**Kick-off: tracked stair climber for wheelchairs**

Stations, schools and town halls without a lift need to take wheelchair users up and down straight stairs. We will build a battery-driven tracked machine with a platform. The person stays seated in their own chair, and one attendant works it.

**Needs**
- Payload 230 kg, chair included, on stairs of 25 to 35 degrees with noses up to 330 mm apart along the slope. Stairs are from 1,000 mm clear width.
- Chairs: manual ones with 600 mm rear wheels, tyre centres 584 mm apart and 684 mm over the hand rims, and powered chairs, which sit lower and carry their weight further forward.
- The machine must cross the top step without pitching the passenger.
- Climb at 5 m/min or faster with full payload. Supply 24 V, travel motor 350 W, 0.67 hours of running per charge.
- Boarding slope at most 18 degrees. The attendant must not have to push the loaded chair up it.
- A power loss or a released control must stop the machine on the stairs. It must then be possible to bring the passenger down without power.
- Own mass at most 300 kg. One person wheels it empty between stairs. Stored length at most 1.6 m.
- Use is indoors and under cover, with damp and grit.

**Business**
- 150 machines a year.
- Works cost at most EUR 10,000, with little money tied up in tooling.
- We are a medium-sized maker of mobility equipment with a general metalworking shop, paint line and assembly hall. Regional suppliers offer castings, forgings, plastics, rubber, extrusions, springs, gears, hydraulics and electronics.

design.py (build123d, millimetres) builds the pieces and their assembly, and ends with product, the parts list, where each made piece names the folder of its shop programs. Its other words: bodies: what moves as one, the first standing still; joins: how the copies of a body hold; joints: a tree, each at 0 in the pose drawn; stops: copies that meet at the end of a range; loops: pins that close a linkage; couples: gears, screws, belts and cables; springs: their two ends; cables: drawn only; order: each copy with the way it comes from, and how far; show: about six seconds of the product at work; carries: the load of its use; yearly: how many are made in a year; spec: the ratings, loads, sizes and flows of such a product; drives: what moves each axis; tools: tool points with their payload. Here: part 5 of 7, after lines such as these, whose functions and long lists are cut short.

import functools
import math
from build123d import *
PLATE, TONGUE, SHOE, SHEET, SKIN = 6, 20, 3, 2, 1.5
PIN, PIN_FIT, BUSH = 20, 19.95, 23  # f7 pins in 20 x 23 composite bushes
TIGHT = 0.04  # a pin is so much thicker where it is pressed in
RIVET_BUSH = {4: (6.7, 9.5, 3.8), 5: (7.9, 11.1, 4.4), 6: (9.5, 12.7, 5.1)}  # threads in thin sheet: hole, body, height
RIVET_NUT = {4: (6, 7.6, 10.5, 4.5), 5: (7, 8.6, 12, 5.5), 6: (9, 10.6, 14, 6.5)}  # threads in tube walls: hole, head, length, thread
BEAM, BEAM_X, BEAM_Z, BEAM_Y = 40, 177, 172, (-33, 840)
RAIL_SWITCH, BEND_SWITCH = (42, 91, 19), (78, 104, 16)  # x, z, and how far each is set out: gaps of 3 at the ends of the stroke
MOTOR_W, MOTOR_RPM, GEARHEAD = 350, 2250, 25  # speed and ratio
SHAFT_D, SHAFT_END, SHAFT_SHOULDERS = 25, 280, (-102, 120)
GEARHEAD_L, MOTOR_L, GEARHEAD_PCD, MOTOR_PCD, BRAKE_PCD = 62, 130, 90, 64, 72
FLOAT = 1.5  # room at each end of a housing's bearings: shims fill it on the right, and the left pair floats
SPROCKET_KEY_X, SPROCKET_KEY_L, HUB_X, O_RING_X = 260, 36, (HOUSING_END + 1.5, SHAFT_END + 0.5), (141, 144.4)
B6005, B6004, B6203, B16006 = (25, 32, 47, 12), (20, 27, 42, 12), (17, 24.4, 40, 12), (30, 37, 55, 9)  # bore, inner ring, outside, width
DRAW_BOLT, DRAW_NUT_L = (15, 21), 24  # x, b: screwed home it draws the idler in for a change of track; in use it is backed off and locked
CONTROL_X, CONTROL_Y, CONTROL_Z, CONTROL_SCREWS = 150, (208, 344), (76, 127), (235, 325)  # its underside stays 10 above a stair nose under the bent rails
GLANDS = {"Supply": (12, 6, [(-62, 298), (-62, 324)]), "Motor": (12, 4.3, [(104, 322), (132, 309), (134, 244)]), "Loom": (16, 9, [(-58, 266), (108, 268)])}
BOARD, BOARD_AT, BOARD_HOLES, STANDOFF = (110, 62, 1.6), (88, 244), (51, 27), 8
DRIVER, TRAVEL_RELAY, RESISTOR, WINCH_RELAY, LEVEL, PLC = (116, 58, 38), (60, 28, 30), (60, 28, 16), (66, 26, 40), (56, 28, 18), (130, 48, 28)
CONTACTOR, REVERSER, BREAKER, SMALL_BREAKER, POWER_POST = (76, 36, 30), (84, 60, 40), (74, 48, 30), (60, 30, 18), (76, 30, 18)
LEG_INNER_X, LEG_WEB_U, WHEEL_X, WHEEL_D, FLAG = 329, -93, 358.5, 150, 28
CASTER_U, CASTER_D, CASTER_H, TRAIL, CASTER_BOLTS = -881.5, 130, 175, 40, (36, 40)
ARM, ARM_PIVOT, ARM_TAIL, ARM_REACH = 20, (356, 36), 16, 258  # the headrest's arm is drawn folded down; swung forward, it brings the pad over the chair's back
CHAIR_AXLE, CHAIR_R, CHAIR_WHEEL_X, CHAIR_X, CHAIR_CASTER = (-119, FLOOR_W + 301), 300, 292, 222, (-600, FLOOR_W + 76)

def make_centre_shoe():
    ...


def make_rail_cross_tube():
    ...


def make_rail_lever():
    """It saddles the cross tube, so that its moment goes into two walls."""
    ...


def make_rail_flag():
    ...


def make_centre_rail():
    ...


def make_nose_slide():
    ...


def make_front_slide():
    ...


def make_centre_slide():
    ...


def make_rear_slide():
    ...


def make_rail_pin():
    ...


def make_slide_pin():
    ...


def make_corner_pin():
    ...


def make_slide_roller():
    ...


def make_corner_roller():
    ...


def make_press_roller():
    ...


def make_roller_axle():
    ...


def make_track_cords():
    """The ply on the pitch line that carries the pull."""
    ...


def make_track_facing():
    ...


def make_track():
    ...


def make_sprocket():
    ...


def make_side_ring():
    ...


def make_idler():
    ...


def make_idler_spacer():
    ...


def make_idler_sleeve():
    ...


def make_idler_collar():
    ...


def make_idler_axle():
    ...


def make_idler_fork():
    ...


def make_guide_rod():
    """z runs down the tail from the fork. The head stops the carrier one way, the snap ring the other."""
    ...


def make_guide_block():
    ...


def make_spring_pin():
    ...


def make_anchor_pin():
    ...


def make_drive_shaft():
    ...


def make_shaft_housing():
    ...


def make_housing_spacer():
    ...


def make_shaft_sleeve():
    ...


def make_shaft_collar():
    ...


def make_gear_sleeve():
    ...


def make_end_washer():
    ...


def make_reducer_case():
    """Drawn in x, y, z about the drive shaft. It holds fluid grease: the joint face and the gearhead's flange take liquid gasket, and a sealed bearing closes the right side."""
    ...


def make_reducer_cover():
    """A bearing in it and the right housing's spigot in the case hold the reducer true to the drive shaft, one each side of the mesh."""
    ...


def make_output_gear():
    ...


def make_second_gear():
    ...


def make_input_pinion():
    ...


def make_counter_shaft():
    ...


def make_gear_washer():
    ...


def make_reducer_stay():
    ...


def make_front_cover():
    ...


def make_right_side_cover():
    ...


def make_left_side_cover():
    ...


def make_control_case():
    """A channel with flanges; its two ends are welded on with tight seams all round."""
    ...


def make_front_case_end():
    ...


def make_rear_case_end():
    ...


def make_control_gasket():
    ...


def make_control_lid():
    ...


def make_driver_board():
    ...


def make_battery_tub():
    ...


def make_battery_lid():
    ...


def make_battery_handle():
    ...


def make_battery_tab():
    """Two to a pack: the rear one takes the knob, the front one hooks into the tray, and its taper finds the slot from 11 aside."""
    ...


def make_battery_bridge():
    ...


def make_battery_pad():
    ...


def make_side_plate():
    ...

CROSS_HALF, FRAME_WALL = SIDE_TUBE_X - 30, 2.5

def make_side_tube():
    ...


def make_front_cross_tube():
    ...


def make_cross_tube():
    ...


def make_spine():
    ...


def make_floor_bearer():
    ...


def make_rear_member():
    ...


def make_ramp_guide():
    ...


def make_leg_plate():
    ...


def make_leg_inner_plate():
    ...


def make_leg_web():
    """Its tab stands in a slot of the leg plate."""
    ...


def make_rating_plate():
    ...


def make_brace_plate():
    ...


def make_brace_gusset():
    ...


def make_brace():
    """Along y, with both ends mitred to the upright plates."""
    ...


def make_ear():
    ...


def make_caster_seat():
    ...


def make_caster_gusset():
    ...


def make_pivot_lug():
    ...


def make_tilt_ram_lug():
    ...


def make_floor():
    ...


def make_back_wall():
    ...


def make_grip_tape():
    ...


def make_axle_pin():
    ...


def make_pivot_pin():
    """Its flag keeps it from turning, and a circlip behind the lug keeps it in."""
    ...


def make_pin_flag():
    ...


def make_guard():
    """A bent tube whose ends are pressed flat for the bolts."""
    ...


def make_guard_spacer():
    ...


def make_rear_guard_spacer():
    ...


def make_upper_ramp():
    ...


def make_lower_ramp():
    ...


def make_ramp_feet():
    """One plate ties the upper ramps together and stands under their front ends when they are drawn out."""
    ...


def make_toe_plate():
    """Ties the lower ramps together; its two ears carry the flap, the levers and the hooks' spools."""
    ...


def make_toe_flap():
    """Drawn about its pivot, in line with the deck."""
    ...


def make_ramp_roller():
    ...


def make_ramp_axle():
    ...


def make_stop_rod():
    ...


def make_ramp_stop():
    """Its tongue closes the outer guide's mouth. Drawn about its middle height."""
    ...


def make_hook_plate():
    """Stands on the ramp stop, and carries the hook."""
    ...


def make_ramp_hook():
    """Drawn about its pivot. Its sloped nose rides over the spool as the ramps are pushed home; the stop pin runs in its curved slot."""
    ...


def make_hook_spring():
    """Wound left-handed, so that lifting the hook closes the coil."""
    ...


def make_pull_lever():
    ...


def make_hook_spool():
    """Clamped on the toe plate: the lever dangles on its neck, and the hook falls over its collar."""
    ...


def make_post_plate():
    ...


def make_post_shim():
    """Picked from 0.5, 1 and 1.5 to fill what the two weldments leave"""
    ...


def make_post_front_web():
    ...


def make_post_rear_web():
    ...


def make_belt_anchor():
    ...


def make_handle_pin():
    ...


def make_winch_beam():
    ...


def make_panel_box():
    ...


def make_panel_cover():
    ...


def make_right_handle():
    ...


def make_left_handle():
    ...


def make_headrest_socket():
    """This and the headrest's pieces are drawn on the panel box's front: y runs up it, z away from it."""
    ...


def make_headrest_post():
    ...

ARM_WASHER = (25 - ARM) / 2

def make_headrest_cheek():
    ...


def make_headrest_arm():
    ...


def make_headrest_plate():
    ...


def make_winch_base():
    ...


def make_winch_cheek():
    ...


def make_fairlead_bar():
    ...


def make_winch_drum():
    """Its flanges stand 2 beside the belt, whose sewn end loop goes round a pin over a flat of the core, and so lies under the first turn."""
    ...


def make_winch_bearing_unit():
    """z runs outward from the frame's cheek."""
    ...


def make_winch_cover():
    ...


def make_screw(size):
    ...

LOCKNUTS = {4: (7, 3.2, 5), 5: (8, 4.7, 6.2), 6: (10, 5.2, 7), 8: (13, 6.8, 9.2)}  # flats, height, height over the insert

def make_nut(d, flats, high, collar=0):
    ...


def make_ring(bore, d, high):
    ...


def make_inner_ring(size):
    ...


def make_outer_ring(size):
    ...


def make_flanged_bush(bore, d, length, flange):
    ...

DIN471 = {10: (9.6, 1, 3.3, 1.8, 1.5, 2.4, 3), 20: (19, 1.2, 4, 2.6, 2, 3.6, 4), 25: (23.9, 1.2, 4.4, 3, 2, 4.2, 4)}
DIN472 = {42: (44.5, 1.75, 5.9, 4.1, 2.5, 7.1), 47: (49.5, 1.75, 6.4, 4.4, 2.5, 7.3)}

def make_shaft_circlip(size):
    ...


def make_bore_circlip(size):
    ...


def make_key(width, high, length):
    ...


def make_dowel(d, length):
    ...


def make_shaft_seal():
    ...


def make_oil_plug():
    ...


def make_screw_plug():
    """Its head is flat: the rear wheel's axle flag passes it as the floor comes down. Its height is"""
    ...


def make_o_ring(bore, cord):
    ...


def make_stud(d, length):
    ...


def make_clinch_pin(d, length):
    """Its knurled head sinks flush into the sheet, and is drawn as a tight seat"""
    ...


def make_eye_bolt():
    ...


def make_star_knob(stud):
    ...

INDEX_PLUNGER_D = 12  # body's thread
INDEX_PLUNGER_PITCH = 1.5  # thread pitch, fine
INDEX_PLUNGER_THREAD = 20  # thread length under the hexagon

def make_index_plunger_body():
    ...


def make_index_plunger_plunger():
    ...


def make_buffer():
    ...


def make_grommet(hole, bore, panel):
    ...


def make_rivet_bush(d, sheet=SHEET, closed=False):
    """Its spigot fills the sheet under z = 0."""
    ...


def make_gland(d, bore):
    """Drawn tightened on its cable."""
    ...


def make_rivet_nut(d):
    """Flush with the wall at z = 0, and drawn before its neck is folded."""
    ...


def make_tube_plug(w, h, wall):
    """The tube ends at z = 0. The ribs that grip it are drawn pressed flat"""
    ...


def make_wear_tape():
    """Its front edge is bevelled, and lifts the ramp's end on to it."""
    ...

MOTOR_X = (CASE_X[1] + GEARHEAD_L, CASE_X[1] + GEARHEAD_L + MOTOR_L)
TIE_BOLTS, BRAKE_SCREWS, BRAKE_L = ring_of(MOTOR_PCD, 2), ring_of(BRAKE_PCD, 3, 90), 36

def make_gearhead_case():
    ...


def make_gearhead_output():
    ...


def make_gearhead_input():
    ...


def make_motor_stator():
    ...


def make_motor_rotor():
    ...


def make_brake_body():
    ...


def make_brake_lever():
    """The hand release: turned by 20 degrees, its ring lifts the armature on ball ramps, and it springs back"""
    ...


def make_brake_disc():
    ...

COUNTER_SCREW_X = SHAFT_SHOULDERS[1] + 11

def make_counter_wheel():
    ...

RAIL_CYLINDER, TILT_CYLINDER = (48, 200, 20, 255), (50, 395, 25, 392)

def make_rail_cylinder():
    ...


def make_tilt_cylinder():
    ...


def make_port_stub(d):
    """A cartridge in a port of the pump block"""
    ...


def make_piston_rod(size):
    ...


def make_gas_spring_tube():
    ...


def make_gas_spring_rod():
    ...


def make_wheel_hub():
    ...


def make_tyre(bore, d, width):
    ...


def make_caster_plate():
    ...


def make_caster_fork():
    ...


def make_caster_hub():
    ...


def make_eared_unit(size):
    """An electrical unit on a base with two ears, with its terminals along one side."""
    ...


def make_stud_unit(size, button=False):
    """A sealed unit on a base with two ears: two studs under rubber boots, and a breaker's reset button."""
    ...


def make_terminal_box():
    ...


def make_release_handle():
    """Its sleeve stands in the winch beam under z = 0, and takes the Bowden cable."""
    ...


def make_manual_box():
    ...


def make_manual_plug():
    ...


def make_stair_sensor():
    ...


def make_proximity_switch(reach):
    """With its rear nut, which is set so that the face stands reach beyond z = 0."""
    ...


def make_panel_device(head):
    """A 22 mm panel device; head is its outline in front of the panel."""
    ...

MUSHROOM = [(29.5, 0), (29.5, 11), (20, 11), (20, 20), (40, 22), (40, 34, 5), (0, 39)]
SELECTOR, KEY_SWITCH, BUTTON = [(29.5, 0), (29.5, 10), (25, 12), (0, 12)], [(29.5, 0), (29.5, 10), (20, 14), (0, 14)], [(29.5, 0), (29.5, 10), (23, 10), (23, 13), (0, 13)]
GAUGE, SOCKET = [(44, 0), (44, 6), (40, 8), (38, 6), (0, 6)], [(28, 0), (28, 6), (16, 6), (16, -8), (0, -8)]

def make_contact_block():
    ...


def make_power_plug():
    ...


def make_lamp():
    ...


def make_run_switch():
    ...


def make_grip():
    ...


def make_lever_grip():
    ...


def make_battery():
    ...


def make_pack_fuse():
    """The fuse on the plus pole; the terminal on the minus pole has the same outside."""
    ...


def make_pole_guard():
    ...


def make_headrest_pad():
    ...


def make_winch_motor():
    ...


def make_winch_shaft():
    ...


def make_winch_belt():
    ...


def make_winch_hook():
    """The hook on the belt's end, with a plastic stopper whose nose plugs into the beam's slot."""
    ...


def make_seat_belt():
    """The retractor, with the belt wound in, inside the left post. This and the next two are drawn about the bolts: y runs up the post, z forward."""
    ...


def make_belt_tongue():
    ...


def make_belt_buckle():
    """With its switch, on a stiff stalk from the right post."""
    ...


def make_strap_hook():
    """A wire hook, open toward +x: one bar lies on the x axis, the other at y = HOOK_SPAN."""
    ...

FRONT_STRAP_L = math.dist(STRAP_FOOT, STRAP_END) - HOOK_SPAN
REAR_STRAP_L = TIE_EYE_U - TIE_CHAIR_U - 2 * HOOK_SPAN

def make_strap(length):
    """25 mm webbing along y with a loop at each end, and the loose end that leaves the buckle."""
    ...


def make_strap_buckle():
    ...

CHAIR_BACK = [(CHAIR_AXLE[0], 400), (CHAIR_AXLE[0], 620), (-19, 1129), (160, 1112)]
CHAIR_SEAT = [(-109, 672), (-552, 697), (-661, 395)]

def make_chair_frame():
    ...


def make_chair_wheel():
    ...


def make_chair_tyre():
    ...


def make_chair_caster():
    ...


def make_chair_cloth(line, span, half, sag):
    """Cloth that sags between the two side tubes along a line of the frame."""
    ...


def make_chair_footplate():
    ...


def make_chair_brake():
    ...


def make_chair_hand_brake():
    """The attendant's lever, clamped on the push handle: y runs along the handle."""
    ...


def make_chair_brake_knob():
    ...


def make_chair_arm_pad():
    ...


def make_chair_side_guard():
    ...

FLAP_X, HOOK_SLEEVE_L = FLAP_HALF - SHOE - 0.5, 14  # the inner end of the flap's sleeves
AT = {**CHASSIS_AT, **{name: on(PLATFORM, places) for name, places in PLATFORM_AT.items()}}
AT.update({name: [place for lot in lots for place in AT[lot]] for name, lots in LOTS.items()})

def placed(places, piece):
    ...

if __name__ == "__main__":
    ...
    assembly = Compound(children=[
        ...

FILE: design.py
        *placed(AT["Rail cross tube"], make_rail_cross_tube()),  # Rail cross tube
        *placed(AT["Rail lever"], make_rail_lever()),  # Rail lever
        *placed(AT["Rail flag"], make_rail_flag()),  # Rail flag
        *placed(AT["Centre rail"], make_centre_rail()),  # Centre rail
        *placed(AT["Centre shoe"], make_centre_shoe()),  # Centre shoe
        *placed(AT["Front slide"], make_front_slide()),  # Front slide
        *placed(AT["Centre slide"], make_centre_slide()),  # Centre slide
        *placed(AT["Support slide"], make_rear_slide()),  # Support slide
        *placed(AT["Nose slide"], make_nose_slide()),  # Nose slide
        *placed(AT["Tail slide"], make_rear_slide()),  # Tail slide
        *placed(AT["Slide screw"], make_screw("ISO10642 M4x14")),  # Slide screw
        *placed(AT["Slide nut"], make_nut(4, *LOCKNUTS[4])),  # Slide nut
        *placed(AT["Nose bush"], make_flanged_bush(PIN, BUSH, 21.5, 30)),  # Nose bush
        *placed(AT["Middle bush"], make_flanged_bush(PIN, BUSH, 21.5, 30)),  # Middle bush
        *placed(AT["Slide bush"], make_ring(PIN, BUSH, TONGUE)),  # Slide bush
        *placed(AT["Rail pin"], make_rail_pin()),  # Rail pin
        *placed(AT["Rail pin ring"], make_shaft_circlip(20)),  # Rail pin ring
        *placed(AT["Slide pin"], make_slide_pin()),  # Slide pin
        *placed(AT["Corner pin"], make_corner_pin()),  # Corner pin
        *placed(AT["Slide roller"], make_slide_roller()),  # Slide roller
        *placed(AT["Pin washer"], make_ring(21, 37, 3)),  # Pin washer
        *placed(AT["Slide pin ring"], make_shaft_circlip(20)),  # Slide pin ring
        *placed(AT["Slide pin plug"], make_screw_plug()),  # Slide pin plug
        *placed(AT["Cheek buffer"], make_ring(6.4, 20, 4)),  # Cheek buffer
        *placed(AT["Cheek screw"], make_screw("ISO7380 M6x10")),  # Cheek screw
        *placed(AT["Corner pin ring"], make_shaft_circlip(20)),  # Corner pin ring
        *placed(AT["Corner roller"], make_corner_roller()),  # Corner roller
        *placed(AT["Corner bush"], make_ring(PIN, BUSH, 15)),  # Corner bush
        *placed(AT["Rail cylinder"], make_rail_cylinder()),  # Rail cylinder
        *placed(AT["Rail piston rod"], make_piston_rod(RAIL_CYLINDER)),  # Rail piston rod
        *placed(AT["Tilt cylinder"], make_tilt_cylinder()),  # Tilt cylinder
        *placed(AT["Tilt piston rod"], make_piston_rod(TILT_CYLINDER)),  # Tilt piston rod
        *placed(AT["Lowering valve"], make_port_stub(19)),  # Lowering valve
        *placed(AT["Pressure sensor"], make_port_stub(21)),  # Pressure sensor
        *placed(AT["Cylinder pin"], make_rail_pin()),  # Cylinder pin
        *placed(AT["Cylinder pin ring"], make_shaft_circlip(20)),  # Cylinder pin ring
        *placed(AT["Drive shaft"], make_drive_shaft()),  # Drive shaft
        *placed(AT["Shaft housing"], make_shaft_housing()),  # Shaft housing
        *placed(AT["Shaft bearing inner"], make_inner_ring(B6005)),  # Shaft bearing inner
        *placed(AT["Shaft bearing outer"], make_outer_ring(B6005)),  # Shaft bearing outer
        *placed(AT["Housing spacer"], make_housing_spacer()),  # Housing spacer
        *placed(AT["Shaft sleeve"], make_shaft_sleeve()),  # Shaft sleeve
        *placed(AT["Housing ring"], make_bore_circlip(47)),  # Housing ring
        *placed(AT["Housing shim"], make_ring(37, 46.9, FLOAT)),  # Housing shim
        *placed(AT["Housing screw"], make_screw("ISO4017 M8x16")),  # Housing screw
        *placed(AT["Shaft collar"], make_shaft_collar()),  # Shaft collar
        *placed(AT["Gear sleeve"], make_gear_sleeve()),  # Gear sleeve
        *placed(AT["Counter wheel"], make_counter_wheel()),  # Counter wheel
        *placed(AT["Counter set screw"], make_screw("ISO4026 M6x8")),  # Counter set screw
        *placed(AT["Reducer case"], make_reducer_case()),  # Reducer case
        *placed(AT["Reducer cover"], make_reducer_cover()),  # Reducer cover
        *placed(AT["Reducer screw"], make_screw("ISO4762 M5x60")),  # Reducer screw
        *placed(AT["Reducer dowel"], make_dowel(5, 16)),  # Reducer dowel
        *placed(AT["Oil plug"], make_oil_plug()),  # Oil plug
        *placed(AT["Sealing ring"], make_ring(10.2, 13.5, 1)),  # Sealing ring
        *placed(AT["Housing O-ring"], make_o_ring(57, 2.5)),  # Housing O-ring
        *placed(AT["Shaft seal"], make_shaft_seal()),  # Shaft seal
        *placed(AT["Reducer bearing inner"], make_inner_ring(B16006)),  # Reducer bearing inner
        *placed(AT["Reducer bearing outer"], make_outer_ring(B16006)),  # Reducer bearing outer
        *placed(AT["Reducer stay"], make_reducer_stay()),  # Reducer stay
        *placed(AT["Stay bolt"], make_screw("ISO4017 M10x70")),  # Stay bolt
        *placed(AT["Output gear"], make_output_gear()),  # Output gear
        *placed(AT["Gear key"], make_key(8, 7, 25)),  # Gear key
        *placed(AT["Counter shaft"], make_counter_shaft()),  # Counter shaft
        *placed(AT["Second gear"], make_second_gear()),  # Second gear
        *placed(AT["Second key"], make_key(8, 7, 20)),  # Second key
        *placed(AT["Gear washer"], make_gear_washer()),  # Gear washer
        *placed(AT["Counter bearing inner"], make_inner_ring(B6203)),  # Counter bearing inner
        *placed(AT["Counter bearing outer"], make_outer_ring(B6203)),  # Counter bearing outer
        *placed(AT["Input pinion"], make_input_pinion()),  # Input pinion
        *placed(AT["Pinion key"], make_key(6, 6, 32)),  # Pinion key
        *placed(AT["Pinion ring"], make_shaft_circlip(20)),  # Pinion ring
        *placed(AT["Gearhead case"], make_gearhead_case()),  # Gearhead case
        *placed(AT["Gearhead output"], make_gearhead_output()),  # Gearhead output
        *placed(AT["Gearhead input"], make_gearhead_input()),  # Gearhead input
        *placed(AT["Gearhead screw"], make_screw("ISO4762 M5x16")),  # Gearhead screw
        *placed(AT["Motor stator"], make_motor_stator()),  # Motor stator
        *placed(AT["Motor rotor"], make_motor_rotor()),  # Motor rotor
        *placed(AT["Motor tie bolt"], make_screw("ISO4762 M5x130")),  # Motor tie bolt
        *placed(AT["Brake body"], make_brake_body()),  # Brake body
        *placed(AT["Brake disc"], make_brake_disc()),  # Brake disc
        *placed(AT["Brake lever"], make_brake_lever()),  # Brake lever
        *placed(AT["Brake screw"], make_screw("ISO4762 M4x45")),  # Brake screw
        *placed(AT["Track"], make_track()),  # Track
        *placed(AT["Track cords"], make_track_cords()),  # Track cords
        *placed(AT["Track facing"], make_track_facing()),  # Track facing
        *placed(AT["Sprocket"], make_sprocket()),  # Sprocket
        *placed(AT["Sprocket key"], make_key(8, 7, SPROCKET_KEY_L)),  # Sprocket key
        *placed(AT["Sprocket ring"], make_side_ring()),  # Sprocket ring
        *placed(AT["Sprocket ring screw"], make_screw("ISO7380 M6x12")),  # Sprocket ring screw
        *placed(AT["Sprocket washer"], make_end_washer()),  # Sprocket washer
        *placed(AT["Sprocket bolt"], make_screw("ISO4017 M10x25")),  # Sprocket bolt
        *placed(AT["Idler"], make_idler()),  # Idler
        *placed(AT["Idler ring"], make_side_ring()),  # Idler ring
        *placed(AT["Idler ring screw"], make_screw("ISO7380 M6x12")),  # Idler ring screw
        *placed(AT["Idler bearing inner"], make_inner_ring(B6004)),  # Idler bearing inner
        *placed(AT["Idler bearing outer"], make_outer_ring(B6004)),  # Idler bearing outer
        *placed(AT["Idler spacer"], make_idler_spacer()),  # Idler spacer
        *placed(AT["Idler sleeve"], make_idler_sleeve()),  # Idler sleeve
        *placed(AT["Idler snap ring"], make_bore_circlip(42)),  # Idler snap ring
        *placed(AT["Idler collar"], make_idler_collar()),  # Idler collar
        *placed(AT["Idler axle"], make_idler_axle()),  # Idler axle
        *placed(AT["Idler washer"], make_end_washer()),  # Idler washer
        *placed(AT["Idler bolt"], make_screw("ISO4017 M10x25")),  # Idler bolt
        *placed(AT["Idler fork"], make_idler_fork()),  # Idler fork
        *placed(AT["Guide rod"], make_guide_rod()),  # Guide rod
        *placed(AT["Fork bolt"], make_screw("ISO4017 M10x16")),  # Fork bolt
        *placed(AT["Fork dowel"], make_dowel(5, 12)),  # Fork dowel
        *placed(AT["Guide rod ring"], make_shaft_circlip(25)),  # Guide rod ring
        *placed(AT["Guide block"], make_guide_block()),  # Guide block
        *placed(AT["Guide bush"], make_ring(25, 28 + TIGHT, 25)),  # Guide bush
        *placed(AT["Guide bolt"], make_screw("ISO4017 M10x25")),  # Guide bolt
        *placed(AT["Draw nut"], make_nut(8, 13, DRAW_NUT_L)),  # Draw nut
        *placed(AT["Draw bolt"], make_screw("ISO4017 M8x120")),  # Draw bolt
        *placed(AT["Draw lock nut"], make_nut(8, 13, 6.8)),  # Draw lock nut
        *placed(AT["Gas spring tube"], make_gas_spring_tube()),  # Gas spring tube
        *placed(AT["Gas spring rod"], make_gas_spring_rod()),  # Gas spring rod
        *placed(AT["Spring pin"], make_spring_pin()),  # Spring pin
        *placed(AT["Anchor pin"], make_anchor_pin()),  # Anchor pin
        *placed(AT["Spring pin ring"], make_shaft_circlip(10)),  # Spring pin ring
        *placed(AT["Anchor pin ring"], make_shaft_circlip(10)),  # Anchor pin ring
        *placed(AT["Roller axle"], make_roller_axle()),  # Roller axle
        *placed(AT["Roller axle bolt"], make_screw("ISO4017 M12x25")),  # Roller axle bolt
        *placed(AT["Press roller"], make_press_roller()),  # Press roller
        *placed(AT["Press roller ring"], make_shaft_circlip(20)),  # Press roller ring
        *placed(AT["Front cover"], make_front_cover()),  # Front cover
        *placed(AT["Right side cover"], make_right_side_cover()),  # Right side cover
        *placed(AT["Left side cover"], make_left_side_cover()),  # Left side cover
        *placed(AT["Cover bush"], make_rivet_bush(5)),  # Cover bush
        *placed(AT["Cover screw"], make_screw("ISO7380 M5x8")),  # Cover screw
        *placed(AT["Front cover screw"], make_screw("ISO7380 M5x16")),  # Front cover screw
        *placed(AT["Side cover screw"], make_screw("ISO7380 M5x16")),  # Side cover screw
        *placed(AT["Control case"], make_control_case()),  # Control case
        *placed(AT["Front case end"], make_front_case_end()),  # Front case end
        *placed(AT["Rear case end"], make_rear_case_end()),  # Rear case end
        *placed(AT["Control lid"], make_control_lid()),  # Control lid
        *placed(AT["Control gasket"], make_control_gasket()),  # Control gasket
        *placed(AT["Control case screw"], make_screw("ISO4017 M6x45")),  # Control case screw
        *placed(AT["Control case spacer"], make_ring(6.4, 14, BEAM_Z - BEAM / 2 - CONTROL_Z[1])),  # Control case spacer
        *placed(AT["Case screw"], make_screw("ISO7380 M4x8")),  # Case screw
        *placed(AT["Case bush"], make_rivet_bush(4)),  # Case bush
        *placed(AT["Supply gland"], make_gland(*GLANDS["Supply"][:2])),  # Supply gland
        *placed(AT["Motor gland"], make_gland(*GLANDS["Motor"][:2])),  # Motor gland
        *placed(AT["Loom gland"], make_gland(*GLANDS["Loom"][:2])),  # Loom gland
        *placed(AT["Gland nut"], make_nut(12, 17, 5)),  # Gland nut
        *placed(AT["Loom gland nut"], make_nut(16, 22, 5)),  # Loom gland nut
        *placed(AT["Tower grommet"], make_grommet(13, 7, PLATE)),  # Tower grommet
        *placed(AT["Speed controller"], make_eared_unit(DRIVER)),  # Speed controller
        *placed(AT["Travel relay"], make_eared_unit(TRAVEL_RELAY)),  # Travel relay
        *placed(AT["Creep resistor"], make_eared_unit(RESISTOR)),  # Creep resistor
        *placed(AT["Control unit bush"], make_rivet_bush(4, closed=True)),  # Control unit bush
        *placed(AT["Driver board"], make_driver_board()),  # Driver board
        *placed(AT["Board spacer"], make_ring(3, 4.2, SHEET + STANDOFF)),  # Board spacer
        *placed(AT["Board screw"], make_screw("ISO4762 M3x6")),  # Board screw
        *placed(AT["Rail switch"], make_proximity_switch(RAIL_SWITCH[2])),  # Rail switch
        *placed(AT["Bend switch"], make_proximity_switch(BEND_SWITCH[2])),  # Bend switch
        *placed(AT["Sleeve nut"], make_nut(12, 18, 6)),  # Sleeve nut
        *placed(AT["Counter switch"], make_proximity_switch(15)),  # Counter switch
        *placed(AT["Stair sensor"], make_stair_sensor()),  # Stair sensor
        *placed(AT["Stair sensor screw"], make_screw("ISO4762 M4x25")),  # Stair sensor screw
        *placed(AT["Chassis level sensor"], make_eared_unit(LEVEL)),  # Chassis level sensor
        *placed(AT["Terminal box"], make_terminal_box()),  # Terminal box
        *placed(AT["Upper unit screw"], make_screw("ISO7380 M4x16")),  # Upper unit screw
        *placed(AT["Main breaker"], make_stud_unit(BREAKER, True)),  # Main breaker
        *placed(AT["Rail breaker"], make_stud_unit(SMALL_BREAKER, True)),  # Rail breaker
        *placed(AT["Winch breaker"], make_stud_unit(SMALL_BREAKER, True)),  # Winch breaker
        *placed(AT["Control breaker"], make_stud_unit(SMALL_BREAKER, True)),  # Control breaker
        *placed(AT["Main contactor"], make_stud_unit(CONTACTOR)),  # Main contactor
        *placed(AT["Rail contactor"], make_eared_unit(REVERSER)),  # Rail contactor
        *placed(AT["Power post"], make_stud_unit(POWER_POST)),  # Power post
        *placed(AT["Battery tub"], make_battery_tub()),  # Battery tub
        *placed(AT["Battery handle"], make_battery_handle()),  # Battery handle
        *placed(AT["Battery tab"], make_battery_tab()),  # Battery tab
        *placed(AT["Battery lid"], make_battery_lid()),  # Battery lid
        *placed(AT["Battery bridge"], make_battery_bridge()),  # Battery bridge
        *placed(AT["Battery pad"], make_battery_pad()),  # Battery pad
        *placed(AT["Battery"], make_battery()),  # Battery
        *placed(AT["Pack fuse"], make_pack_fuse()),  # Pack fuse
        *placed(AT["Pole terminal"], make_pack_fuse()),  # Pole terminal
        *placed(AT["Pole guard"], make_pole_guard()),  # Pole guard
        *placed(AT["Battery lid screw"], make_screw("TAPPING 4.2x9.5")),  # Battery lid screw
        *placed(AT["Battery socket"], make_panel_device(SOCKET)),  # Battery socket
        *placed(AT["Socket ring"], make_ring(22, 29, 6)),  # Socket ring
        *placed(AT["Battery plug"], make_power_plug()),  # Battery plug
        *placed(AT["Battery knob"], make_star_knob(10)),  # Battery knob
        *placed(AT["Side plate"], make_side_plate()),  # Side plate
        *placed(AT["Side tube"], make_side_tube()),  # Side tube
        *placed(AT["Front cross tube"], make_front_cross_tube()),  # Front cross tube
        *placed(AT["Cross tube"], make_cross_tube()),  # Cross tube
        *placed(AT["Spine"], make_spine()),  # Spine
        *placed(AT["Floor bearer"], make_floor_bearer()),  # Floor bearer
        *placed(AT["Rear member"], make_rear_member()),  # Rear member
        *placed(AT["Ramp guide"], make_ramp_guide()),  # Ramp guide
        *placed(AT["Leg plate"], make_leg_plate()),  # Leg plate
        *placed(AT["Leg inner plate"], make_leg_inner_plate()),  # Leg inner plate
        *placed(AT["Leg web"], make_leg_web()),  # Leg web
        *placed(AT["Brace plate"], make_brace_plate()),  # Brace plate
        *placed(AT["Brace gusset"], make_brace_gusset()),  # Brace gusset
        *placed(AT["Brace"], make_brace()),  # Brace
        *placed(AT["Ear"], make_ear()),  # Ear
        *placed(AT["Caster seat"], make_caster_seat()),  # Caster seat
        *placed(AT["Caster gusset"], make_caster_gusset()),  # Caster gusset
        *placed(AT["Pivot lug"], make_pivot_lug()),  # Pivot lug
        *placed(AT["Tilt ram lug"], make_tilt_ram_lug()),  # Tilt ram lug
        *placed(AT["Bearer cap"], make_tube_plug(30, 60, FRAME_WALL)),  # Bearer cap
        *placed(AT["Rating plate"], make_rating_plate()),  # Rating plate
        *placed(AT["Floor"], make_floor()),  # Floor
        *placed(AT["Back wall"], make_back_wall()),  # Back wall
        *placed(AT["Grip tape"], make_grip_tape()),  # Grip tape
        *placed(AT["Floor screw"], make_screw("ISO7380 M5x16")),  # Floor screw
        *placed(AT["Floor nut"], make_rivet_nut(5)),  # Floor nut
        *placed(AT["Back wall screw"], make_screw("ISO7380 M5x20")),  # Back wall screw
        *placed(AT["Back wall nut"], make_rivet_nut(5)),  # Back wall nut
        *placed(AT["Wall top screw"], make_screw("ISO7380 M5x10")),  # Wall top screw
        *placed(AT["Wall top bush"], make_rivet_bush(5, SHOE)),  # Wall top bush
        *placed(AT["Rubber stop"], make_buffer()),  # Rubber stop
        *placed(AT["Rubber stop nut"], make_rivet_nut(6)),  # Rubber stop nut
        *placed(AT["Rear wheel hub"], make_wheel_hub()),  # Rear wheel hub
        *placed(AT["Rear wheel tyre"], make_tyre(120, WHEEL_D, 42)),  # Rear wheel tyre
        *placed(AT["Axle pin"], make_axle_pin()),  # Axle pin
        *placed(AT["Axle flag"], make_pin_flag()),  # Axle flag
        *placed(AT["Axle flag screw"], make_screw("ISO7380 M6x10")),  # Axle flag screw
        *placed(AT["Pivot pin"], make_pivot_pin()),  # Pivot pin
        *placed(AT["Pivot flag"], make_pin_flag()),  # Pivot flag
        *placed(AT["Pivot flag screw"], make_screw("ISO4017 M6x10")),  # Pivot flag screw
        *placed(AT["Pivot pin ring"], make_shaft_circlip(20)),  # Pivot pin ring
        *placed(AT["Caster plate"], make_caster_plate()),  # Caster plate
        *placed(AT["Caster fork"], make_caster_fork()),  # Caster fork
        *placed(AT["Caster hub"], make_caster_hub()),  # Caster hub
        *placed(AT["Caster tyre"], make_tyre(96, CASTER_D, 40)),  # Caster tyre
        *placed(AT["Caster bolt"], make_screw("ISO4017 M8x20")),  # Caster bolt
        *placed(AT["Platform nut"], make_nut(8, *LOCKNUTS[8])),  # Platform nut
        *placed(AT["Guard"], make_guard()),  # Guard
        *placed(AT["Guard spacer"], make_guard_spacer()),  # Guard spacer
        *placed(AT["Rear guard spacer"], make_rear_guard_spacer()),  # Rear guard spacer
        *placed(AT["Guard washer"], make_ring(8.4, 16, 1.6)),  # Guard washer
        *placed(AT["Guard bolt"], make_screw("ISO4017 M8x35")),  # Guard bolt
        *placed(AT["Upper ramp"], make_upper_ramp()),  # Upper ramp
        *placed(AT["Lower ramp"], make_lower_ramp()),  # Lower ramp
        *placed(AT["Ramp feet"], make_ramp_feet()),  # Ramp feet
        *placed(AT["Toe plate"], make_toe_plate()),  # Toe plate
        *placed(AT["Toe flap"], make_toe_flap()),  # Toe flap
        *placed(AT["Flap sleeve"], make_ring(6.1, 8, 4)),  # Flap sleeve
        *placed(AT["Ramp washer"], make_ring(6.4, 12, 1.6)),  # Ramp washer
        *placed(AT["Ramp axle"], make_ramp_axle()),  # Ramp axle
        *placed(AT["Ramp roller"], make_ramp_roller()),  # Ramp roller
        *placed(AT["Stop rod"], make_stop_rod()),  # Stop rod
        *placed(AT["Feet bolt"], make_screw("ISO4017 M6x25")),  # Feet bolt
        *placed(AT["Ramp nut"], make_nut(6, *LOCKNUTS[6])),  # Ramp nut
        *placed(AT["Toe screw"], make_screw("ISO7380 M5x16")),  # Toe screw
        *placed(AT["Toe nut"], make_nut(5, *LOCKNUTS[5])),  # Toe nut
        *placed(AT["Toe lock nut"], make_nut(12, 19, 10)),  # Toe lock nut
        *placed(AT["Toe lock body"], make_index_plunger_body()),  # Toe lock body
        *placed(AT["Toe lock pin"], make_index_plunger_plunger()),  # Toe lock pin
        *placed(AT["Wear tape"], make_wear_tape()),  # Wear tape
        *placed(AT["Ramp stop"], make_ramp_stop()),  # Ramp stop
        *placed(AT["Hook plate"], make_hook_plate()),  # Hook plate
        *placed(AT["Ramp stop screw"], make_screw("ISO7380 M5x16")),  # Ramp stop screw
        *placed(AT["Ramp stop nut"], make_nut(5, *LOCKNUTS[5])),  # Ramp stop nut
        *placed(AT["Ramp hook"], make_ramp_hook()),  # Ramp hook
        *placed(AT["Hook stud"], make_stud(6, 30)),  # Hook stud
        *placed(AT["Hook sleeve"], make_ring(6.1, 8, HOOK_SLEEVE_L)),  # Hook sleeve
        *placed(AT["Hook stop"], make_clinch_pin(6, 20)),  # Hook stop
        *placed(AT["Hook spring pin"], make_ring(2.4, 4, 16)),  # Hook spring pin
        *placed(AT["Hook spring"], make_hook_spring()),  # Hook spring
        *placed(AT["Pull lever"], make_pull_lever()),  # Pull lever
        *placed(AT["Lever grip"], make_lever_grip()),  # Lever grip
        *placed(AT["Hook spool"], make_hook_spool()),  # Hook spool
        *placed(AT["Lever screw"], make_screw("ISO7380 M6x55")),  # Lever screw
        *placed(AT["Post plate"], make_post_plate()),  # Post plate
        *placed(AT["Post shim"], make_post_shim()),  # Post shim
        *placed(AT["Post front web"], make_post_front_web()),  # Post front web
        *placed(AT["Post rear web"], make_post_rear_web()),  # Post rear web
        *placed(AT["Belt anchor"], make_belt_anchor()),  # Belt anchor
        *placed(AT["Winch beam"], make_winch_beam()),  # Winch beam
        *placed(AT["Panel box"], make_panel_box()),  # Panel box
        *placed(AT["Right handle"], make_right_handle()),  # Right handle
        *placed(AT["Left handle"], make_left_handle()),  # Left handle
        *placed(AT["Handle pin"], make_handle_pin()),  # Handle pin
        *placed(AT["Handle pin ring"], make_shaft_circlip(20)),  # Handle pin ring
        *placed(AT["Post washer"], make_ring(10.5, 30, 2.5)),  # Post washer
        *placed(AT["Post bolt"], make_screw("ISO4017 M10x16")),  # Post bolt
        *placed(AT["Panel cover"], make_panel_cover()),  # Panel cover
        *placed(AT["Grip"], make_grip()),  # Grip
        *placed(AT["Run switch"], make_run_switch()),  # Run switch
        *placed(AT["Emergency stop"], make_panel_device(MUSHROOM)),  # Emergency stop
        *placed(AT["Key switch"], make_panel_device(KEY_SWITCH)),  # Key switch
        *placed(AT["Selector"], make_panel_device(SELECTOR)),  # Selector
        *placed(AT["Bend button"], make_panel_device(BUTTON)),  # Bend button
        *placed(AT["Battery gauge"], make_panel_device(GAUGE)),  # Battery gauge
        *placed(AT["Contact block"], make_contact_block()),  # Contact block
        *placed(AT["Lamp"], make_lamp()),  # Lamp
        *placed(AT["Lamp nut"], make_nut(10, 16, 5)),  # Lamp nut
        *placed(AT["Controller"], make_eared_unit(PLC)),  # Controller
        *placed(AT["Floor level sensor"], make_eared_unit(LEVEL)),  # Floor level sensor
        *placed(AT["Sounder"], make_eared_unit(LEVEL)),  # Sounder
        *placed(AT["Winch contactor"], make_eared_unit(WINCH_RELAY)),  # Winch contactor
        *placed(AT["Lean switch"], make_eared_unit(LEVEL)),  # Lean switch
        *placed(AT["Shelf screw"], make_screw("ISO7380 M4x10")),  # Shelf screw
        *placed(AT["Manual box"], make_manual_box()),  # Manual box
        *placed(AT["Manual plug"], make_manual_plug()),  # Manual plug
        *placed(AT["Manual lead grommet"], make_grommet(10, 5.5, SHEET)),  # Manual lead grommet
        *placed(AT["Loom grommet"], make_grommet(20, 15, SHOE)),  # Loom grommet

        *placed(AT["Release handle"], make_release_handle()),  # Release handle
        *placed(AT["Release grommet"], make_grommet(12.3, 5.5, SHOE)),  # Release grommet
        *placed(AT["Manual box screw"], make_screw("ISO7380 M4x10")),  # Manual box screw
        *placed(AT["Headrest socket"], make_headrest_socket()),  # Headrest socket
        *placed(AT["Headrest post"], make_headrest_post()),  # Headrest post
        *placed(AT["Headrest cheek"], make_headrest_cheek()),  # Headrest cheek
        *placed(AT["Headrest arm"], make_headrest_arm()),  # Headrest arm
        *placed(AT["Arm cap"], make_tube_plug(ARM, ARM, 2)),  # Arm cap
        *placed(AT["Arm washer"], make_ring(6.4, 18, ARM_WASHER)),  # Arm washer
        *placed(AT["Arm nut"], make_nut(6, 10, 5)),  # Arm nut
        *placed(AT["Arm knob"], make_star_knob(35)),  # Arm knob
        *placed(AT["Arm stop"], make_ring(2.4, 4, 30)),  # Arm stop
        *placed(AT["Headrest plate"], make_headrest_plate()),  # Headrest plate
        *placed(AT["Headrest cap"], make_tube_plug(25, 25, 2)),  # Headrest cap
        *placed(AT["Headrest pad"], make_headrest_pad()),  # Headrest pad
        *placed(AT["Set pin nut"], make_nut(12, 19, 10)),  # Set pin nut
        *placed(AT["Set pin body"], make_index_plunger_body()),  # Set pin body
        *placed(AT["Set pin"], make_index_plunger_plunger()),  # Set pin
        *placed(AT["Headrest stop"], make_ring(2.4, 4, 30)),  # Headrest stop
        *placed(AT["Seat belt"], make_seat_belt()),  # Seat belt
        *placed(AT["Belt tongue"], make_belt_tongue()),  # Belt tongue
        *placed(AT["Belt buckle"], make_belt_buckle()),  # Belt buckle
        *placed(AT["Seat belt bolt"], make_screw("ISO7380 M8x25")),  # Seat belt bolt
        *placed(AT["Winch base"], make_winch_base()),  # Winch base
        *placed(AT["Winch cheek"], make_winch_cheek()),  # Winch cheek
        *placed(AT["Fairlead bar"], make_fairlead_bar()),  # Fairlead bar
        *placed(AT["Winch bolt"], make_screw("ISO4017 M10x16")),  # Winch bolt
        *placed(AT["Winch drum"], make_winch_drum()),  # Winch drum
        *placed(AT["Winch bearing unit"], make_winch_bearing_unit()),  # Winch bearing unit
        *placed(AT["Winch bush"], make_flanged_bush(30, 34, 16, 42)),  # Winch bush
        *placed(AT["Winch unit screw"], make_screw("ISO4762 M6x16")),  # Winch unit screw
        *placed(AT["Winch motor"], make_winch_motor()),  # Winch motor
        *placed(AT["Winch motor shaft"], make_winch_shaft()),  # Winch motor shaft
        *placed(AT["Winch motor screw"], make_screw("ISO4762 M6x25")),  # Winch motor screw
        *placed(AT["Drum key"], make_key(5, 5, 32)),  # Drum key
        *placed(AT["Winch belt"], make_winch_belt()),  # Winch belt
        *placed(AT["Belt pin"], make_dowel(8, 100)),  # Belt pin
        *placed(AT["Winch hook"], make_winch_hook()),  # Winch hook
        *placed(AT["Winch switch"], make_proximity_switch(18)),  # Winch switch
        *placed(AT["Winch cover"], make_winch_cover()),  # Winch cover
        *placed(AT["Winch cover screw"], make_screw("ISO7380 M5x8")),  # Winch cover screw
        *placed(AT["Winch cover bush"], make_rivet_bush(5, SHOE)),  # Winch cover bush
        *placed(AT["Eye bolt"], make_eye_bolt()),  # Eye bolt
        *placed(AT["Front strap"], make_strap(FRONT_STRAP_L)),  # Front strap
        *placed(AT["Front strap buckle"], make_strap_buckle()),  # Front strap buckle
        *placed(AT["Front strap hook"], make_strap_hook()),  # Front strap hook
        *placed(AT["Rear strap"], make_strap(REAR_STRAP_L)),  # Rear strap
        *placed(AT["Rear strap buckle"], make_strap_buckle()),  # Rear strap buckle
        *placed(AT["Rear strap hook"], make_strap_hook()),  # Rear strap hook
        *placed(AT["Chair frame"], make_chair_frame()),  # Chair frame
        *placed(AT["Chair wheel"], make_chair_wheel()),  # Chair wheel
        *placed(AT["Chair tyre"], make_chair_tyre()),  # Chair tyre
        *placed(AT["Chair caster"], make_chair_caster()),  # Chair caster
        *placed(AT["Chair seat"], make_chair_cloth(CHAIR_SEAT[:2], (25, 410), CHAIR_X - 10, -16)),  # Chair seat
        *placed(AT["Chair back"], make_chair_cloth(CHAIR_BACK[1:3], (130, 470), CHAIR_X - 11, 40)),  # Chair back
        *placed(AT["Chair calf strap"], make_chair_cloth(CHAIR_SEAT[1:], (125, 205), CHAIR_X - 10, -30)),  # Chair calf strap
        *placed(AT["Chair footplate"], make_chair_footplate()),  # Chair footplate
        *placed(AT["Chair arm pad"], make_chair_arm_pad()),  # Chair arm pad
        *placed(AT["Chair side guard"], make_chair_side_guard()),  # Chair side guard
        *placed(AT["Chair brake"], make_chair_brake()),  # Chair brake
        *placed(AT["Chair brake knob"], make_chair_brake_knob()),  # Chair brake knob
        *placed(AT["Chair hand brake"], make_chair_hand_brake()),  # Chair hand brake
        *placed(AT["Chair grip"], make_ring(22, 30, 100)),  # Chair grip
    ])


# ======================================================================== materials, finishes, units as sold
STEEL, STRONG_STEEL, ALLOY_STEEL = "mild steel S235", "structural steel S355", "alloy steel 42CrMo4"
SHEET_STEEL, FREE_STEEL, GEAR_STEEL = "steel DC01", "free-cutting steel 11SMnPb30", "case-hardening steel 16MnCr5"
STAINLESS, PIN_STEEL, ALUMINIUM, EXTRUSION, ACETAL = "stainless steel 304", "stainless steel 303", "aluminium 6061-T6", "aluminium 6063-T6", "acetal (POM)"
WHITE, NAVY, BLACK, ZINC, BRIGHT, ALU = "#dcddd8 paint", "#272c3c paint", "#1c1e24 paint", "zinc steel", "stainless steel", "aluminium"
BLACK_PLASTIC, RED_WEBBING, PLAID = "black plastic", "#d8304a fabric", "#45454e fabric"
MOTOR_UNIT = f"permanent-magnet DC motor 24 V {MOTOR_W} W, {MOTOR_RPM} rpm, 86 x {MOTOR_L}"
GEARHEAD_UNIT, BRAKE_UNIT = f"planetary gearbox 75 mm, {GEARHEAD}:1, 80 N m, 130 peak", "spring-applied brake 2.5 N m with hand release, 24 V 20 W, bore 11"
RAIL_UNIT = "electro-hydraulic cylinder 24 V 200 W with pump, tank and check valves, 40/20 x 27, 16 kN, relief at 18"
TILT_UNIT = "electro-hydraulic cylinder 24 V 300 W with pump, tank, check valves, pull-to-lower valve and pressure sensor, 40/25 x 280, 10 kN, relief at 12"
GAS_SPRING, WINCH_UNIT = "gas spring with eyes 10/22, stroke 40, length 175, 750 N", "gear motor 24 V 90 W with brake, 300:1, 10 rpm, 50 N m"
REAR_WHEEL, CASTER_UNIT = "solid wheel 150 x 42, bore 20, roller bearing, rubber, 200 kg", "swivel castor, top plate 104 x 96, 130 x 40 rubber, 200 kg"
SET_PIN_UNIT, TOE_LOCK_UNIT = (f"index plunger M12x1.5, pin 6, travel 6, {rest} rest position" for rest in ("no", "with"))
REDUCER_BEARING, BELT_UNIT = "deep-groove ball bearing 16006, 30 x 55 x 9", "seat belt 48 mm, 2.2 m, with retractor and tongue"
PITCHES = {4: 0.7, 5: 0.8, 6: 1}
MANUAL_UNIT, FRONT_TIE, REAR_TIE = "pendant switch box 24 V, four buttons, with plug", *(
    f"tie-down strap 25 mm, LC 125 daN, with cam buckle and hardened wire hooks, {length}" for length in ("long", "short"))


def made(folder, material, finish):
    return {"folder": folder, "material": material, "finish": finish}


def standard(size):
    return {"bought": size}


def unit(name, finish, grams, **more):
    return {"bought": name, "finish": finish, "grams": grams, **more}


def key(width, high, length):
    return unit(f"parallel key DIN6885 A {width} x {high} x {length}, steel C45", "bright steel", round(width * high * length * 0.0073, 1), material="steel C45")


def circlip(size, grams):
    kind, (seat, t) = ("shaft circlip DIN 471", DIN471[size][:2]) if size in DIN471 else ("bore circlip DIN 472", DIN472[size][:2])
    return unit(f"{kind} {size} x {t}, groove {seat} x {t + 0.1:g}", "blackened spring steel", grams, material="spring steel")


def chair(finish, grams):
    return unit("manual wheelchair, 24 inch", finish, grams, prop=True)


def grommet(hole, bore, panel):
    return unit(f"rubber grommet for a {hole} hole, bore {bore}, {panel} mm panel", "black rubber", round(hole ** 2 / 200, 1), material="rubber")


def tube_plug(w, h):
    return unit(f"ribbed end cap for {w} x {h} tube", BLACK_PLASTIC, round(w * h / 250), material="LDPE")


def rivet_bush(d, sheet=SHEET):
    return unit(f"round rivet bush M{d} for {sheet} mm sheet", ZINC, d - 2, threads=[thread(False, d, PITCHES[d], -sheet, RIVET_BUSH[d][2])])


def gland(name):
    d, bore, _ = GLANDS[name]
    return unit(f"cable gland M{d} x 1.5 with O-ring, IP68, for a {bore} mm cable", BLACK_PLASTIC, d - 8, material="PA6", threads=[thread(True, d, 1.5, 0, -8)])


def gland_nut(d):
    return unit(f"lock nut for a cable gland M{d} x 1.5", BLACK_PLASTIC, d / 8, material="PA6", threads=[thread(False, d, 1.5, 0, 5)])


def breaker(amps, grams):
    return unit(f"sealed circuit breaker (resettable fuse) 24 V {amps} A, IP67, push to reset, two studs with boots", BLACK_PLASTIC, grams)


def rivet_nut(d):
    length, threaded = RIVET_NUT[d][2:]
    return unit(f"countersunk blind rivet nut M{d}, steel", ZINC, d - 3, threads=[thread(False, d, PITCHES[d], threaded - length, -length)])


def weld_nut(d, pitch, high, finish, grams):
    return unit(f"hexagon weld nut DIN 929 M{d} x {pitch}", finish, grams, material=STEEL, threads=[thread(False, d, pitch, 0, high)])


def spring_pin(length):
    return unit(f"slotted spring pin ISO 8752 4 x {length}", "blackened spring steel", round(0.06 * length, 1), material="spring steel")


def proximity(reach, kind="inductive proximity sensor M12 x 45, 24 V, 4 mm on all metals"):
    return unit(kind, "nickel-plated brass", 25, threads=[thread(True, 12, 1, 0, -reach)])


def thread(male, d, pitch, start, end, at=(0, 0)):
    return {"male": male, "d": d, "pitch": pitch, "from": [*at, start], "to": [*at, end]}


FLANGED_BUSH = unit("flanged composite bush 20 x 23 x 21.5, flange 30", "tin-plated steel", 19.6)
WINCH_BELT = "winch belt: webbing tape 40 x 1.2, 3 m, wound on its spool, with stopper and hook"
INCLINOMETER, PANEL_THREAD = unit("inclination sensor 24 V", BLACK_PLASTIC, 60), [thread(True, 22, 1.5, 0, -14)]
PLUNGER_THREAD = [thread(True, INDEX_PLUNGER_D, INDEX_PLUNGER_PITCH, -1, -INDEX_PLUNGER_THREAD)]

PIECES = {
    "Side beam": made("side_beam", STRONG_STEEL, NAVY),
    "Nose post": made("nose_post", STRONG_STEEL, NAVY),
    "Front tube": made("front_tube", STRONG_STEEL, NAVY),
    "Upper tube": made("upper_tube", STEEL, NAVY),
    "Anchor tube": made("anchor_tube", STRONG_STEEL, NAVY),
    "Front plate": made("front_plate", STRONG_STEEL, NAVY),
    "Tower plate": made("tower_plate", STRONG_STEEL, NAVY),
    "Outer cheek": made("outer_cheek", STRONG_STEEL, NAVY),
    "Rail stub": made("rail_stub", STRONG_STEEL, NAVY),
    "Nose tongue": made("nose_tongue", STRONG_STEEL, NAVY),
    "Nose shoe": made("nose_shoe", STEEL, NAVY),
    "Support sole": made("support_sole", STRONG_STEEL, NAVY),
    "Tail sole": made("tail_sole", STEEL, NAVY),
    "Rail ram lug": made("rail_ram_lug", STRONG_STEEL, NAVY),
    "Anchor lug": made("anchor_lug", STRONG_STEEL, NAVY),
    "Pivot boss": made("pivot_boss", STEEL, NAVY),
    "Battery tray": made("battery_tray", STEEL, NAVY),
    "Sensor plate": made("sensor_plate", STEEL, NAVY),
    "Switch tab": made("switch_tab", STEEL, NAVY),
    "Breaker plate": made("breaker_plate", STEEL, NAVY),
    "Pivot bush": FLANGED_BUSH,
    "Beam cap": tube_plug(BEAM, BEAM),
    "Side cover nut": rivet_nut(5),
    "Control case nut": rivet_nut(6),
    "Front cover nut": rivet_nut(5),
    "Upper unit nut": rivet_nut(4),
    "Knob bush": rivet_bush(6, SHOE),
    "Loom clip": unit("self-adhesive cable clip 32 x 11", BLACK_PLASTIC, 2, material="PA6"),
    "Rail tube": made("rail_tube", STRONG_STEEL, NAVY),
    "Rail cheek": made("rail_cheek", STRONG_STEEL, NAVY),
    "Front shoe": made("front_shoe", STEEL, NAVY),
    "Rail cross tube": made("rail_cross_tube", STRONG_STEEL, NAVY),
    "Rail lever": made("rail_lever", STRONG_STEEL, NAVY),
    "Rail flag": made("rail_flag", STEEL, NAVY),
    "Centre rail": made("centre_rail", STRONG_STEEL, NAVY),
    "Centre shoe": made("centre_shoe", STEEL, NAVY),
    "Front slide": made("front_slide", ACETAL, BLACK_PLASTIC),
    "Centre slide": made("centre_slide", ACETAL, BLACK_PLASTIC),
    "Support slide": made("rear_slide", ACETAL, BLACK_PLASTIC),
    "Nose slide": made("nose_slide", ACETAL, BLACK_PLASTIC),
    "Tail slide": made("rear_slide", ACETAL, BLACK_PLASTIC),
    "Slide screw": standard("ISO10642 M4x14"),
    "Slide nut": standard("ISO10511 M4"),
    "Nose bush": FLANGED_BUSH,
    "Middle bush": FLANGED_BUSH,
    "Slide bush": unit("wrapped bush 20 x 23 x 20", "tin-plated steel", 16),
    "Rail pin": made("rail_pin", PIN_STEEL, BRIGHT),
    "Rail pin ring": circlip(20, 1.3),
    "Slide pin": made("slide_pin", PIN_STEEL, BRIGHT),
    "Corner pin": made("corner_pin", PIN_STEEL, BRIGHT),
    "Slide roller": made("slide_roller", "phosphor bronze", "bronze"),
    "Pin washer": standard("ISO7089 M20"),
    "Slide pin ring": circlip(20, 1.3),
    "Slide pin plug": unit("threaded protection plug M8, head 17", "red plastic", 2, material="PA6", threads=[thread(True, 8, 1.25, 0, -8)]),
    "Cheek buffer": unit("plastic buffer washer 6.4 x 20 x 4", BLACK_PLASTIC, 1.3, material="PA6"),
    "Cheek screw": standard("ISO7380 M6x10"),
    "Corner pin ring": circlip(20, 1.3),
    "Corner roller": made("corner_roller", ALUMINIUM, ALU),
    "Corner bush": unit("wrapped bush 20 x 23 x 15", "tin-plated steel", 12),
    "Rail cylinder": unit(RAIL_UNIT, "black paint", 4600),
    "Rail piston rod": unit(RAIL_UNIT, "chrome", 900),
    "Tilt cylinder": unit(TILT_UNIT, "black paint", 6800),
    "Tilt piston rod": unit(TILT_UNIT, "chrome", 1800),
    "Lowering valve": unit(TILT_UNIT, ZINC, 90),
    "Pressure sensor": unit(TILT_UNIT, BRIGHT, 70),
    "Cylinder pin": made("rail_pin", PIN_STEEL, BRIGHT),
    "Cylinder pin ring": circlip(20, 1.3),
    "Drive shaft": made("drive_shaft", "steel C45", "blackened steel"),
    "Shaft housing": made("shaft_housing", FREE_STEEL, "blackened steel"),
    "Shaft bearing inner": standard("BEARING 6005"),
    "Shaft bearing outer": standard("BEARING 6005"),
    "Housing spacer": made("housing_spacer", ALUMINIUM, ALU),
    "Shaft sleeve": made("shaft_sleeve", FREE_STEEL, ZINC),
    "Housing ring": circlip(47, 6.5),
    "Housing shim": unit("shim ring DIN 988 37 x 47 x 1.5", "bright steel", 7.7, material="spring steel"),
    "Housing screw": standard("ISO4017 M8x16"),
    "Shaft collar": made("shaft_collar", FREE_STEEL, ZINC),
    "Gear sleeve": made("gear_sleeve", FREE_STEEL, ZINC),
    "Counter wheel": unit("sprocket size 35, 18 teeth, bore 25", "blackened steel", 210,
        threads=[{**thread(False, 6, 1, 0, 0), "from": [0, 21, COUNTER_SCREW_X], "to": [0, SHAFT_D / 2, COUNTER_SCREW_X]}]),
    "Counter set screw": standard("ISO4026 M6x8"),
    "Reducer case": made("reducer_case", ALUMINIUM, "dark grey anodised aluminium"),
    "Reducer cover": made("reducer_cover", ALUMINIUM, "dark grey anodised aluminium"),
    "Reducer screw": standard("ISO4762 M5x60"),
    "Reducer dowel": standard("ISO2338 5x16"),
    "Oil plug": unit("screw plug DIN908 M10x1, steel, hexagon socket 5", ZINC, 7.3, threads=[thread(True, 10, 1, -1.5, -8)]),
    "Sealing ring": unit("flat sealing ring DIN 7603 10 x 13.5 x 1, copper, for M10", "copper", 0.5, material="copper"),
    "Housing O-ring": standard("ORING 57x2.5"),
    "Shaft seal": unit("rotary shaft seal 30 x 47 x 7, type A, nbr", "black rubber", 15, material="rubber"),
    "Reducer bearing inner": unit(REDUCER_BEARING, "bright steel", 27),
    "Reducer bearing outer": unit(REDUCER_BEARING, "bright steel", 58),
    "Reducer stay": made("reducer_stay", FREE_STEEL, ZINC),
    "Stay bolt": standard("ISO4017 M10x70"),
    "Output gear": made("output_gear", GEAR_STEEL, BRIGHT),
    "Gear key": key(8, 7, 25),
    "Counter shaft": made("counter_shaft", GEAR_STEEL, BRIGHT),
    "Second gear": made("second_gear", GEAR_STEEL, BRIGHT),
    "Second key": key(8, 7, 20),
    "Gear washer": made("gear_washer", FREE_STEEL, ZINC),
    "Counter bearing inner": standard("BEARING 6203"),
    "Counter bearing outer": standard("BEARING 6203"),
    "Input pinion": made("input_pinion", GEAR_STEEL, BRIGHT),
    "Pinion key": key(6, 6, 32),
    "Pinion ring": circlip(20, 1.3),
    "Gearhead case": unit(GEARHEAD_UNIT, "blackened steel", 1500, threads=[thread(False, 5, 0.8, MOTOR_X[0], MOTOR_X[0] - 13, p) for p in TIE_BOLTS]),
    "Gearhead output": unit(GEARHEAD_UNIT, BRIGHT, 350),
    "Gearhead input": unit(GEARHEAD_UNIT, BRIGHT, 100),
    "Gearhead screw": standard("ISO4762 M5x16"),
    "Motor stator": unit(MOTOR_UNIT, "black paint", 2700, threads=[thread(False, 4, 0.7, MOTOR_X[1], MOTOR_X[1] - 12, p) for p in BRAKE_SCREWS]),
    "Motor rotor": unit(MOTOR_UNIT, BRIGHT, 1500),
    "Motor tie bolt": unit("motor tie bolt M5 x 130, socket head", ZINC, 22, threads=[thread(True, 5, 0.8, -105, -130)]),
    "Brake body": unit(BRAKE_UNIT, ZINC, 820),
    "Brake disc": unit(BRAKE_UNIT, "black linings", 80),
    "Brake lever": unit(BRAKE_UNIT, ZINC, 40),
    "Brake screw": standard("ISO4762 M4x45"),
    "Track": made("track", "rubber CR", "black rubber"),
    "Track cords": unit("endless ply of rubberised steel cords 72.5 x 1.2, 40 kN", "black rubber", 750),
    "Track facing": unit("endless sleeve of low-friction nylon tooth fabric 75 x 0.6, rubberised on its back", "black fabric", 170, material="fabric"),
    "Sprocket": made("sprocket", ALUMINIUM, "dark grey anodised aluminium"),
    "Sprocket key": key(8, 7, SPROCKET_KEY_L),
    "Sprocket ring": made("side_ring", ALUMINIUM, ALU),
    "Sprocket ring screw": standard("ISO7380 M6x12"),
    "Sprocket washer": made("end_washer", FREE_STEEL, ZINC),
    "Sprocket bolt": standard("ISO4017 M10x25"),
    "Idler": made("idler", ALUMINIUM, ALU),
    "Idler ring": made("side_ring", ALUMINIUM, ALU),
    "Idler ring screw": standard("ISO7380 M6x12"),
    "Idler bearing inner": standard("BEARING 6004"),
    "Idler bearing outer": standard("BEARING 6004"),
    "Idler spacer": made("idler_spacer", ALUMINIUM, ALU),
    "Idler sleeve": made("idler_sleeve", FREE_STEEL, ZINC),
    "Idler snap ring": circlip(42, 5.4),
    "Idler collar": made("idler_collar", FREE_STEEL, ZINC),
    "Idler axle": made("idler_axle", PIN_STEEL, BRIGHT),
    "Idler washer": made("end_washer", FREE_STEEL, ZINC),
    "Idler bolt": standard("ISO4017 M10x25"),
    "Idler fork": made("idler_fork", STRONG_STEEL, NAVY),
    "Guide rod": made("guide_rod", PIN_STEEL, BRIGHT),
    "Fork bolt": standard("ISO4017 M10x16"),
    "Fork dowel": standard("ISO2338 5x12"),
    "Guide rod ring": circlip(25, 1.9),
    "Guide block": made("guide_block", ALUMINIUM, ALU),
    "Guide bush": unit("wrapped bush 25 x 28 x 25", "tin-plated steel", 24),
    "Guide bolt": standard("ISO4017 M10x25"),
    "Draw nut": unit("coupling nut DIN 6334 M8 x 24, bright steel", NAVY, 19, material=STEEL, threads=[thread(False, 8, 1.25, 0, DRAW_NUT_L)]),
    "Draw bolt": standard("ISO4017 M8x120"),
    "Draw lock nut": standard("ISO4032 M8"),
    "Gas spring tube": unit(GAS_SPRING, "black paint", 150),
    "Gas spring rod": unit(GAS_SPRING, "chrome", 60),
    "Spring pin": made("spring_pin", ALLOY_STEEL, "blackened steel"),
    "Anchor pin": made("anchor_pin", ALLOY_STEEL, "blackened steel"),
    "Spring pin ring": circlip(10, 0.3),
    "Anchor pin ring": circlip(10, 0.3),
    "Roller axle": made("roller_axle", PIN_STEEL, BRIGHT),
    "Roller axle bolt": standard("ISO4017 M12x25"),
    "Press roller": made("press_roller", ACETAL, BLACK_PLASTIC),
    "Press roller ring": circlip(20, 1.3),
    "Front cover": made("front_cover", STAINLESS, "brushed stainless steel"),
    "Right side cover": made("right_side_cover", SHEET_STEEL, NAVY),
    "Left side cover": made("left_side_cover", SHEET_STEEL, NAVY),
    "Cover bush": rivet_bush(5),
    "Cover screw": standard("ISO7380 M5x8"),
    "Front cover screw": standard("ISO7380 M5x16"),
    "Side cover screw": standard("ISO7380 M5x16"),
    "Control case": made("control_case", SHEET_STEEL, BLACK),
    "Front case end": made("front_case_end", SHEET_STEEL, BLACK),
    "Rear case end": made("rear_case_end", SHEET_STEEL, BLACK),
    "Control lid": made("control_lid", SHEET_STEEL, BLACK),
    "Control gasket": made("control_gasket", "foam", "black foam"),
    "Control case screw": standard("ISO4017 M6x45"),
    "Control case spacer": unit("aluminium spacer 6.4 x 14 x 25", ALU, 8, material=ALUMINIUM),
    "Case screw": standard("ISO7380 M4x8"),
    "Case bush": rivet_bush(4),
    "Supply gland": gland("Supply"),
    "Motor gland": gland("Motor"),
    "Loom gland": gland("Loom"),
    "Gland nut": gland_nut(12),
    "Loom gland nut": gland_nut(16),
    "Tower grommet": grommet(13, 7, PLATE),
    "Speed controller": unit("four-quadrant DC motor speed controller 24 V 60 A, with current and heat limits and a ready contact", "black anodised aluminium", 420),
    "Travel relay": unit("changeover relay 24 V 70 A, coil 0.1 A", BLACK_PLASTIC, 60),
    "Creep resistor": unit("aluminium-clad power resistor 0.68 ohm 50 W", ALU, 35),
    "Control unit bush": unit("closed-end round rivet bush M4 for 2 mm sheet, set with sealant", ZINC, 2, threads=[thread(False, 4, 0.7, -SHEET, RIVET_BUSH[4][2] - 1)]),
    "Driver board": made("driver_board", "FR4", "green"),
    "Board spacer": standard("STANDOFF M3x10"),
    "Board screw": standard("ISO4762 M3x6"),
    "Rail switch": proximity(RAIL_SWITCH[2]),
    "Bend switch": proximity(BEND_SWITCH[2]),
    "Sleeve nut": standard("ISO4035 M12x1"),
    "Counter switch": proximity(15, "gear-tooth proximity sensor M12 x 45, 24 V, 2 mm"),
    "Stair sensor": unit("optical distance sensor 24 V, reach 500", "dark grey plastic", 80),
    "Stair sensor screw": standard("ISO4762 M4x25"),
    "Chassis level sensor": INCLINOMETER,
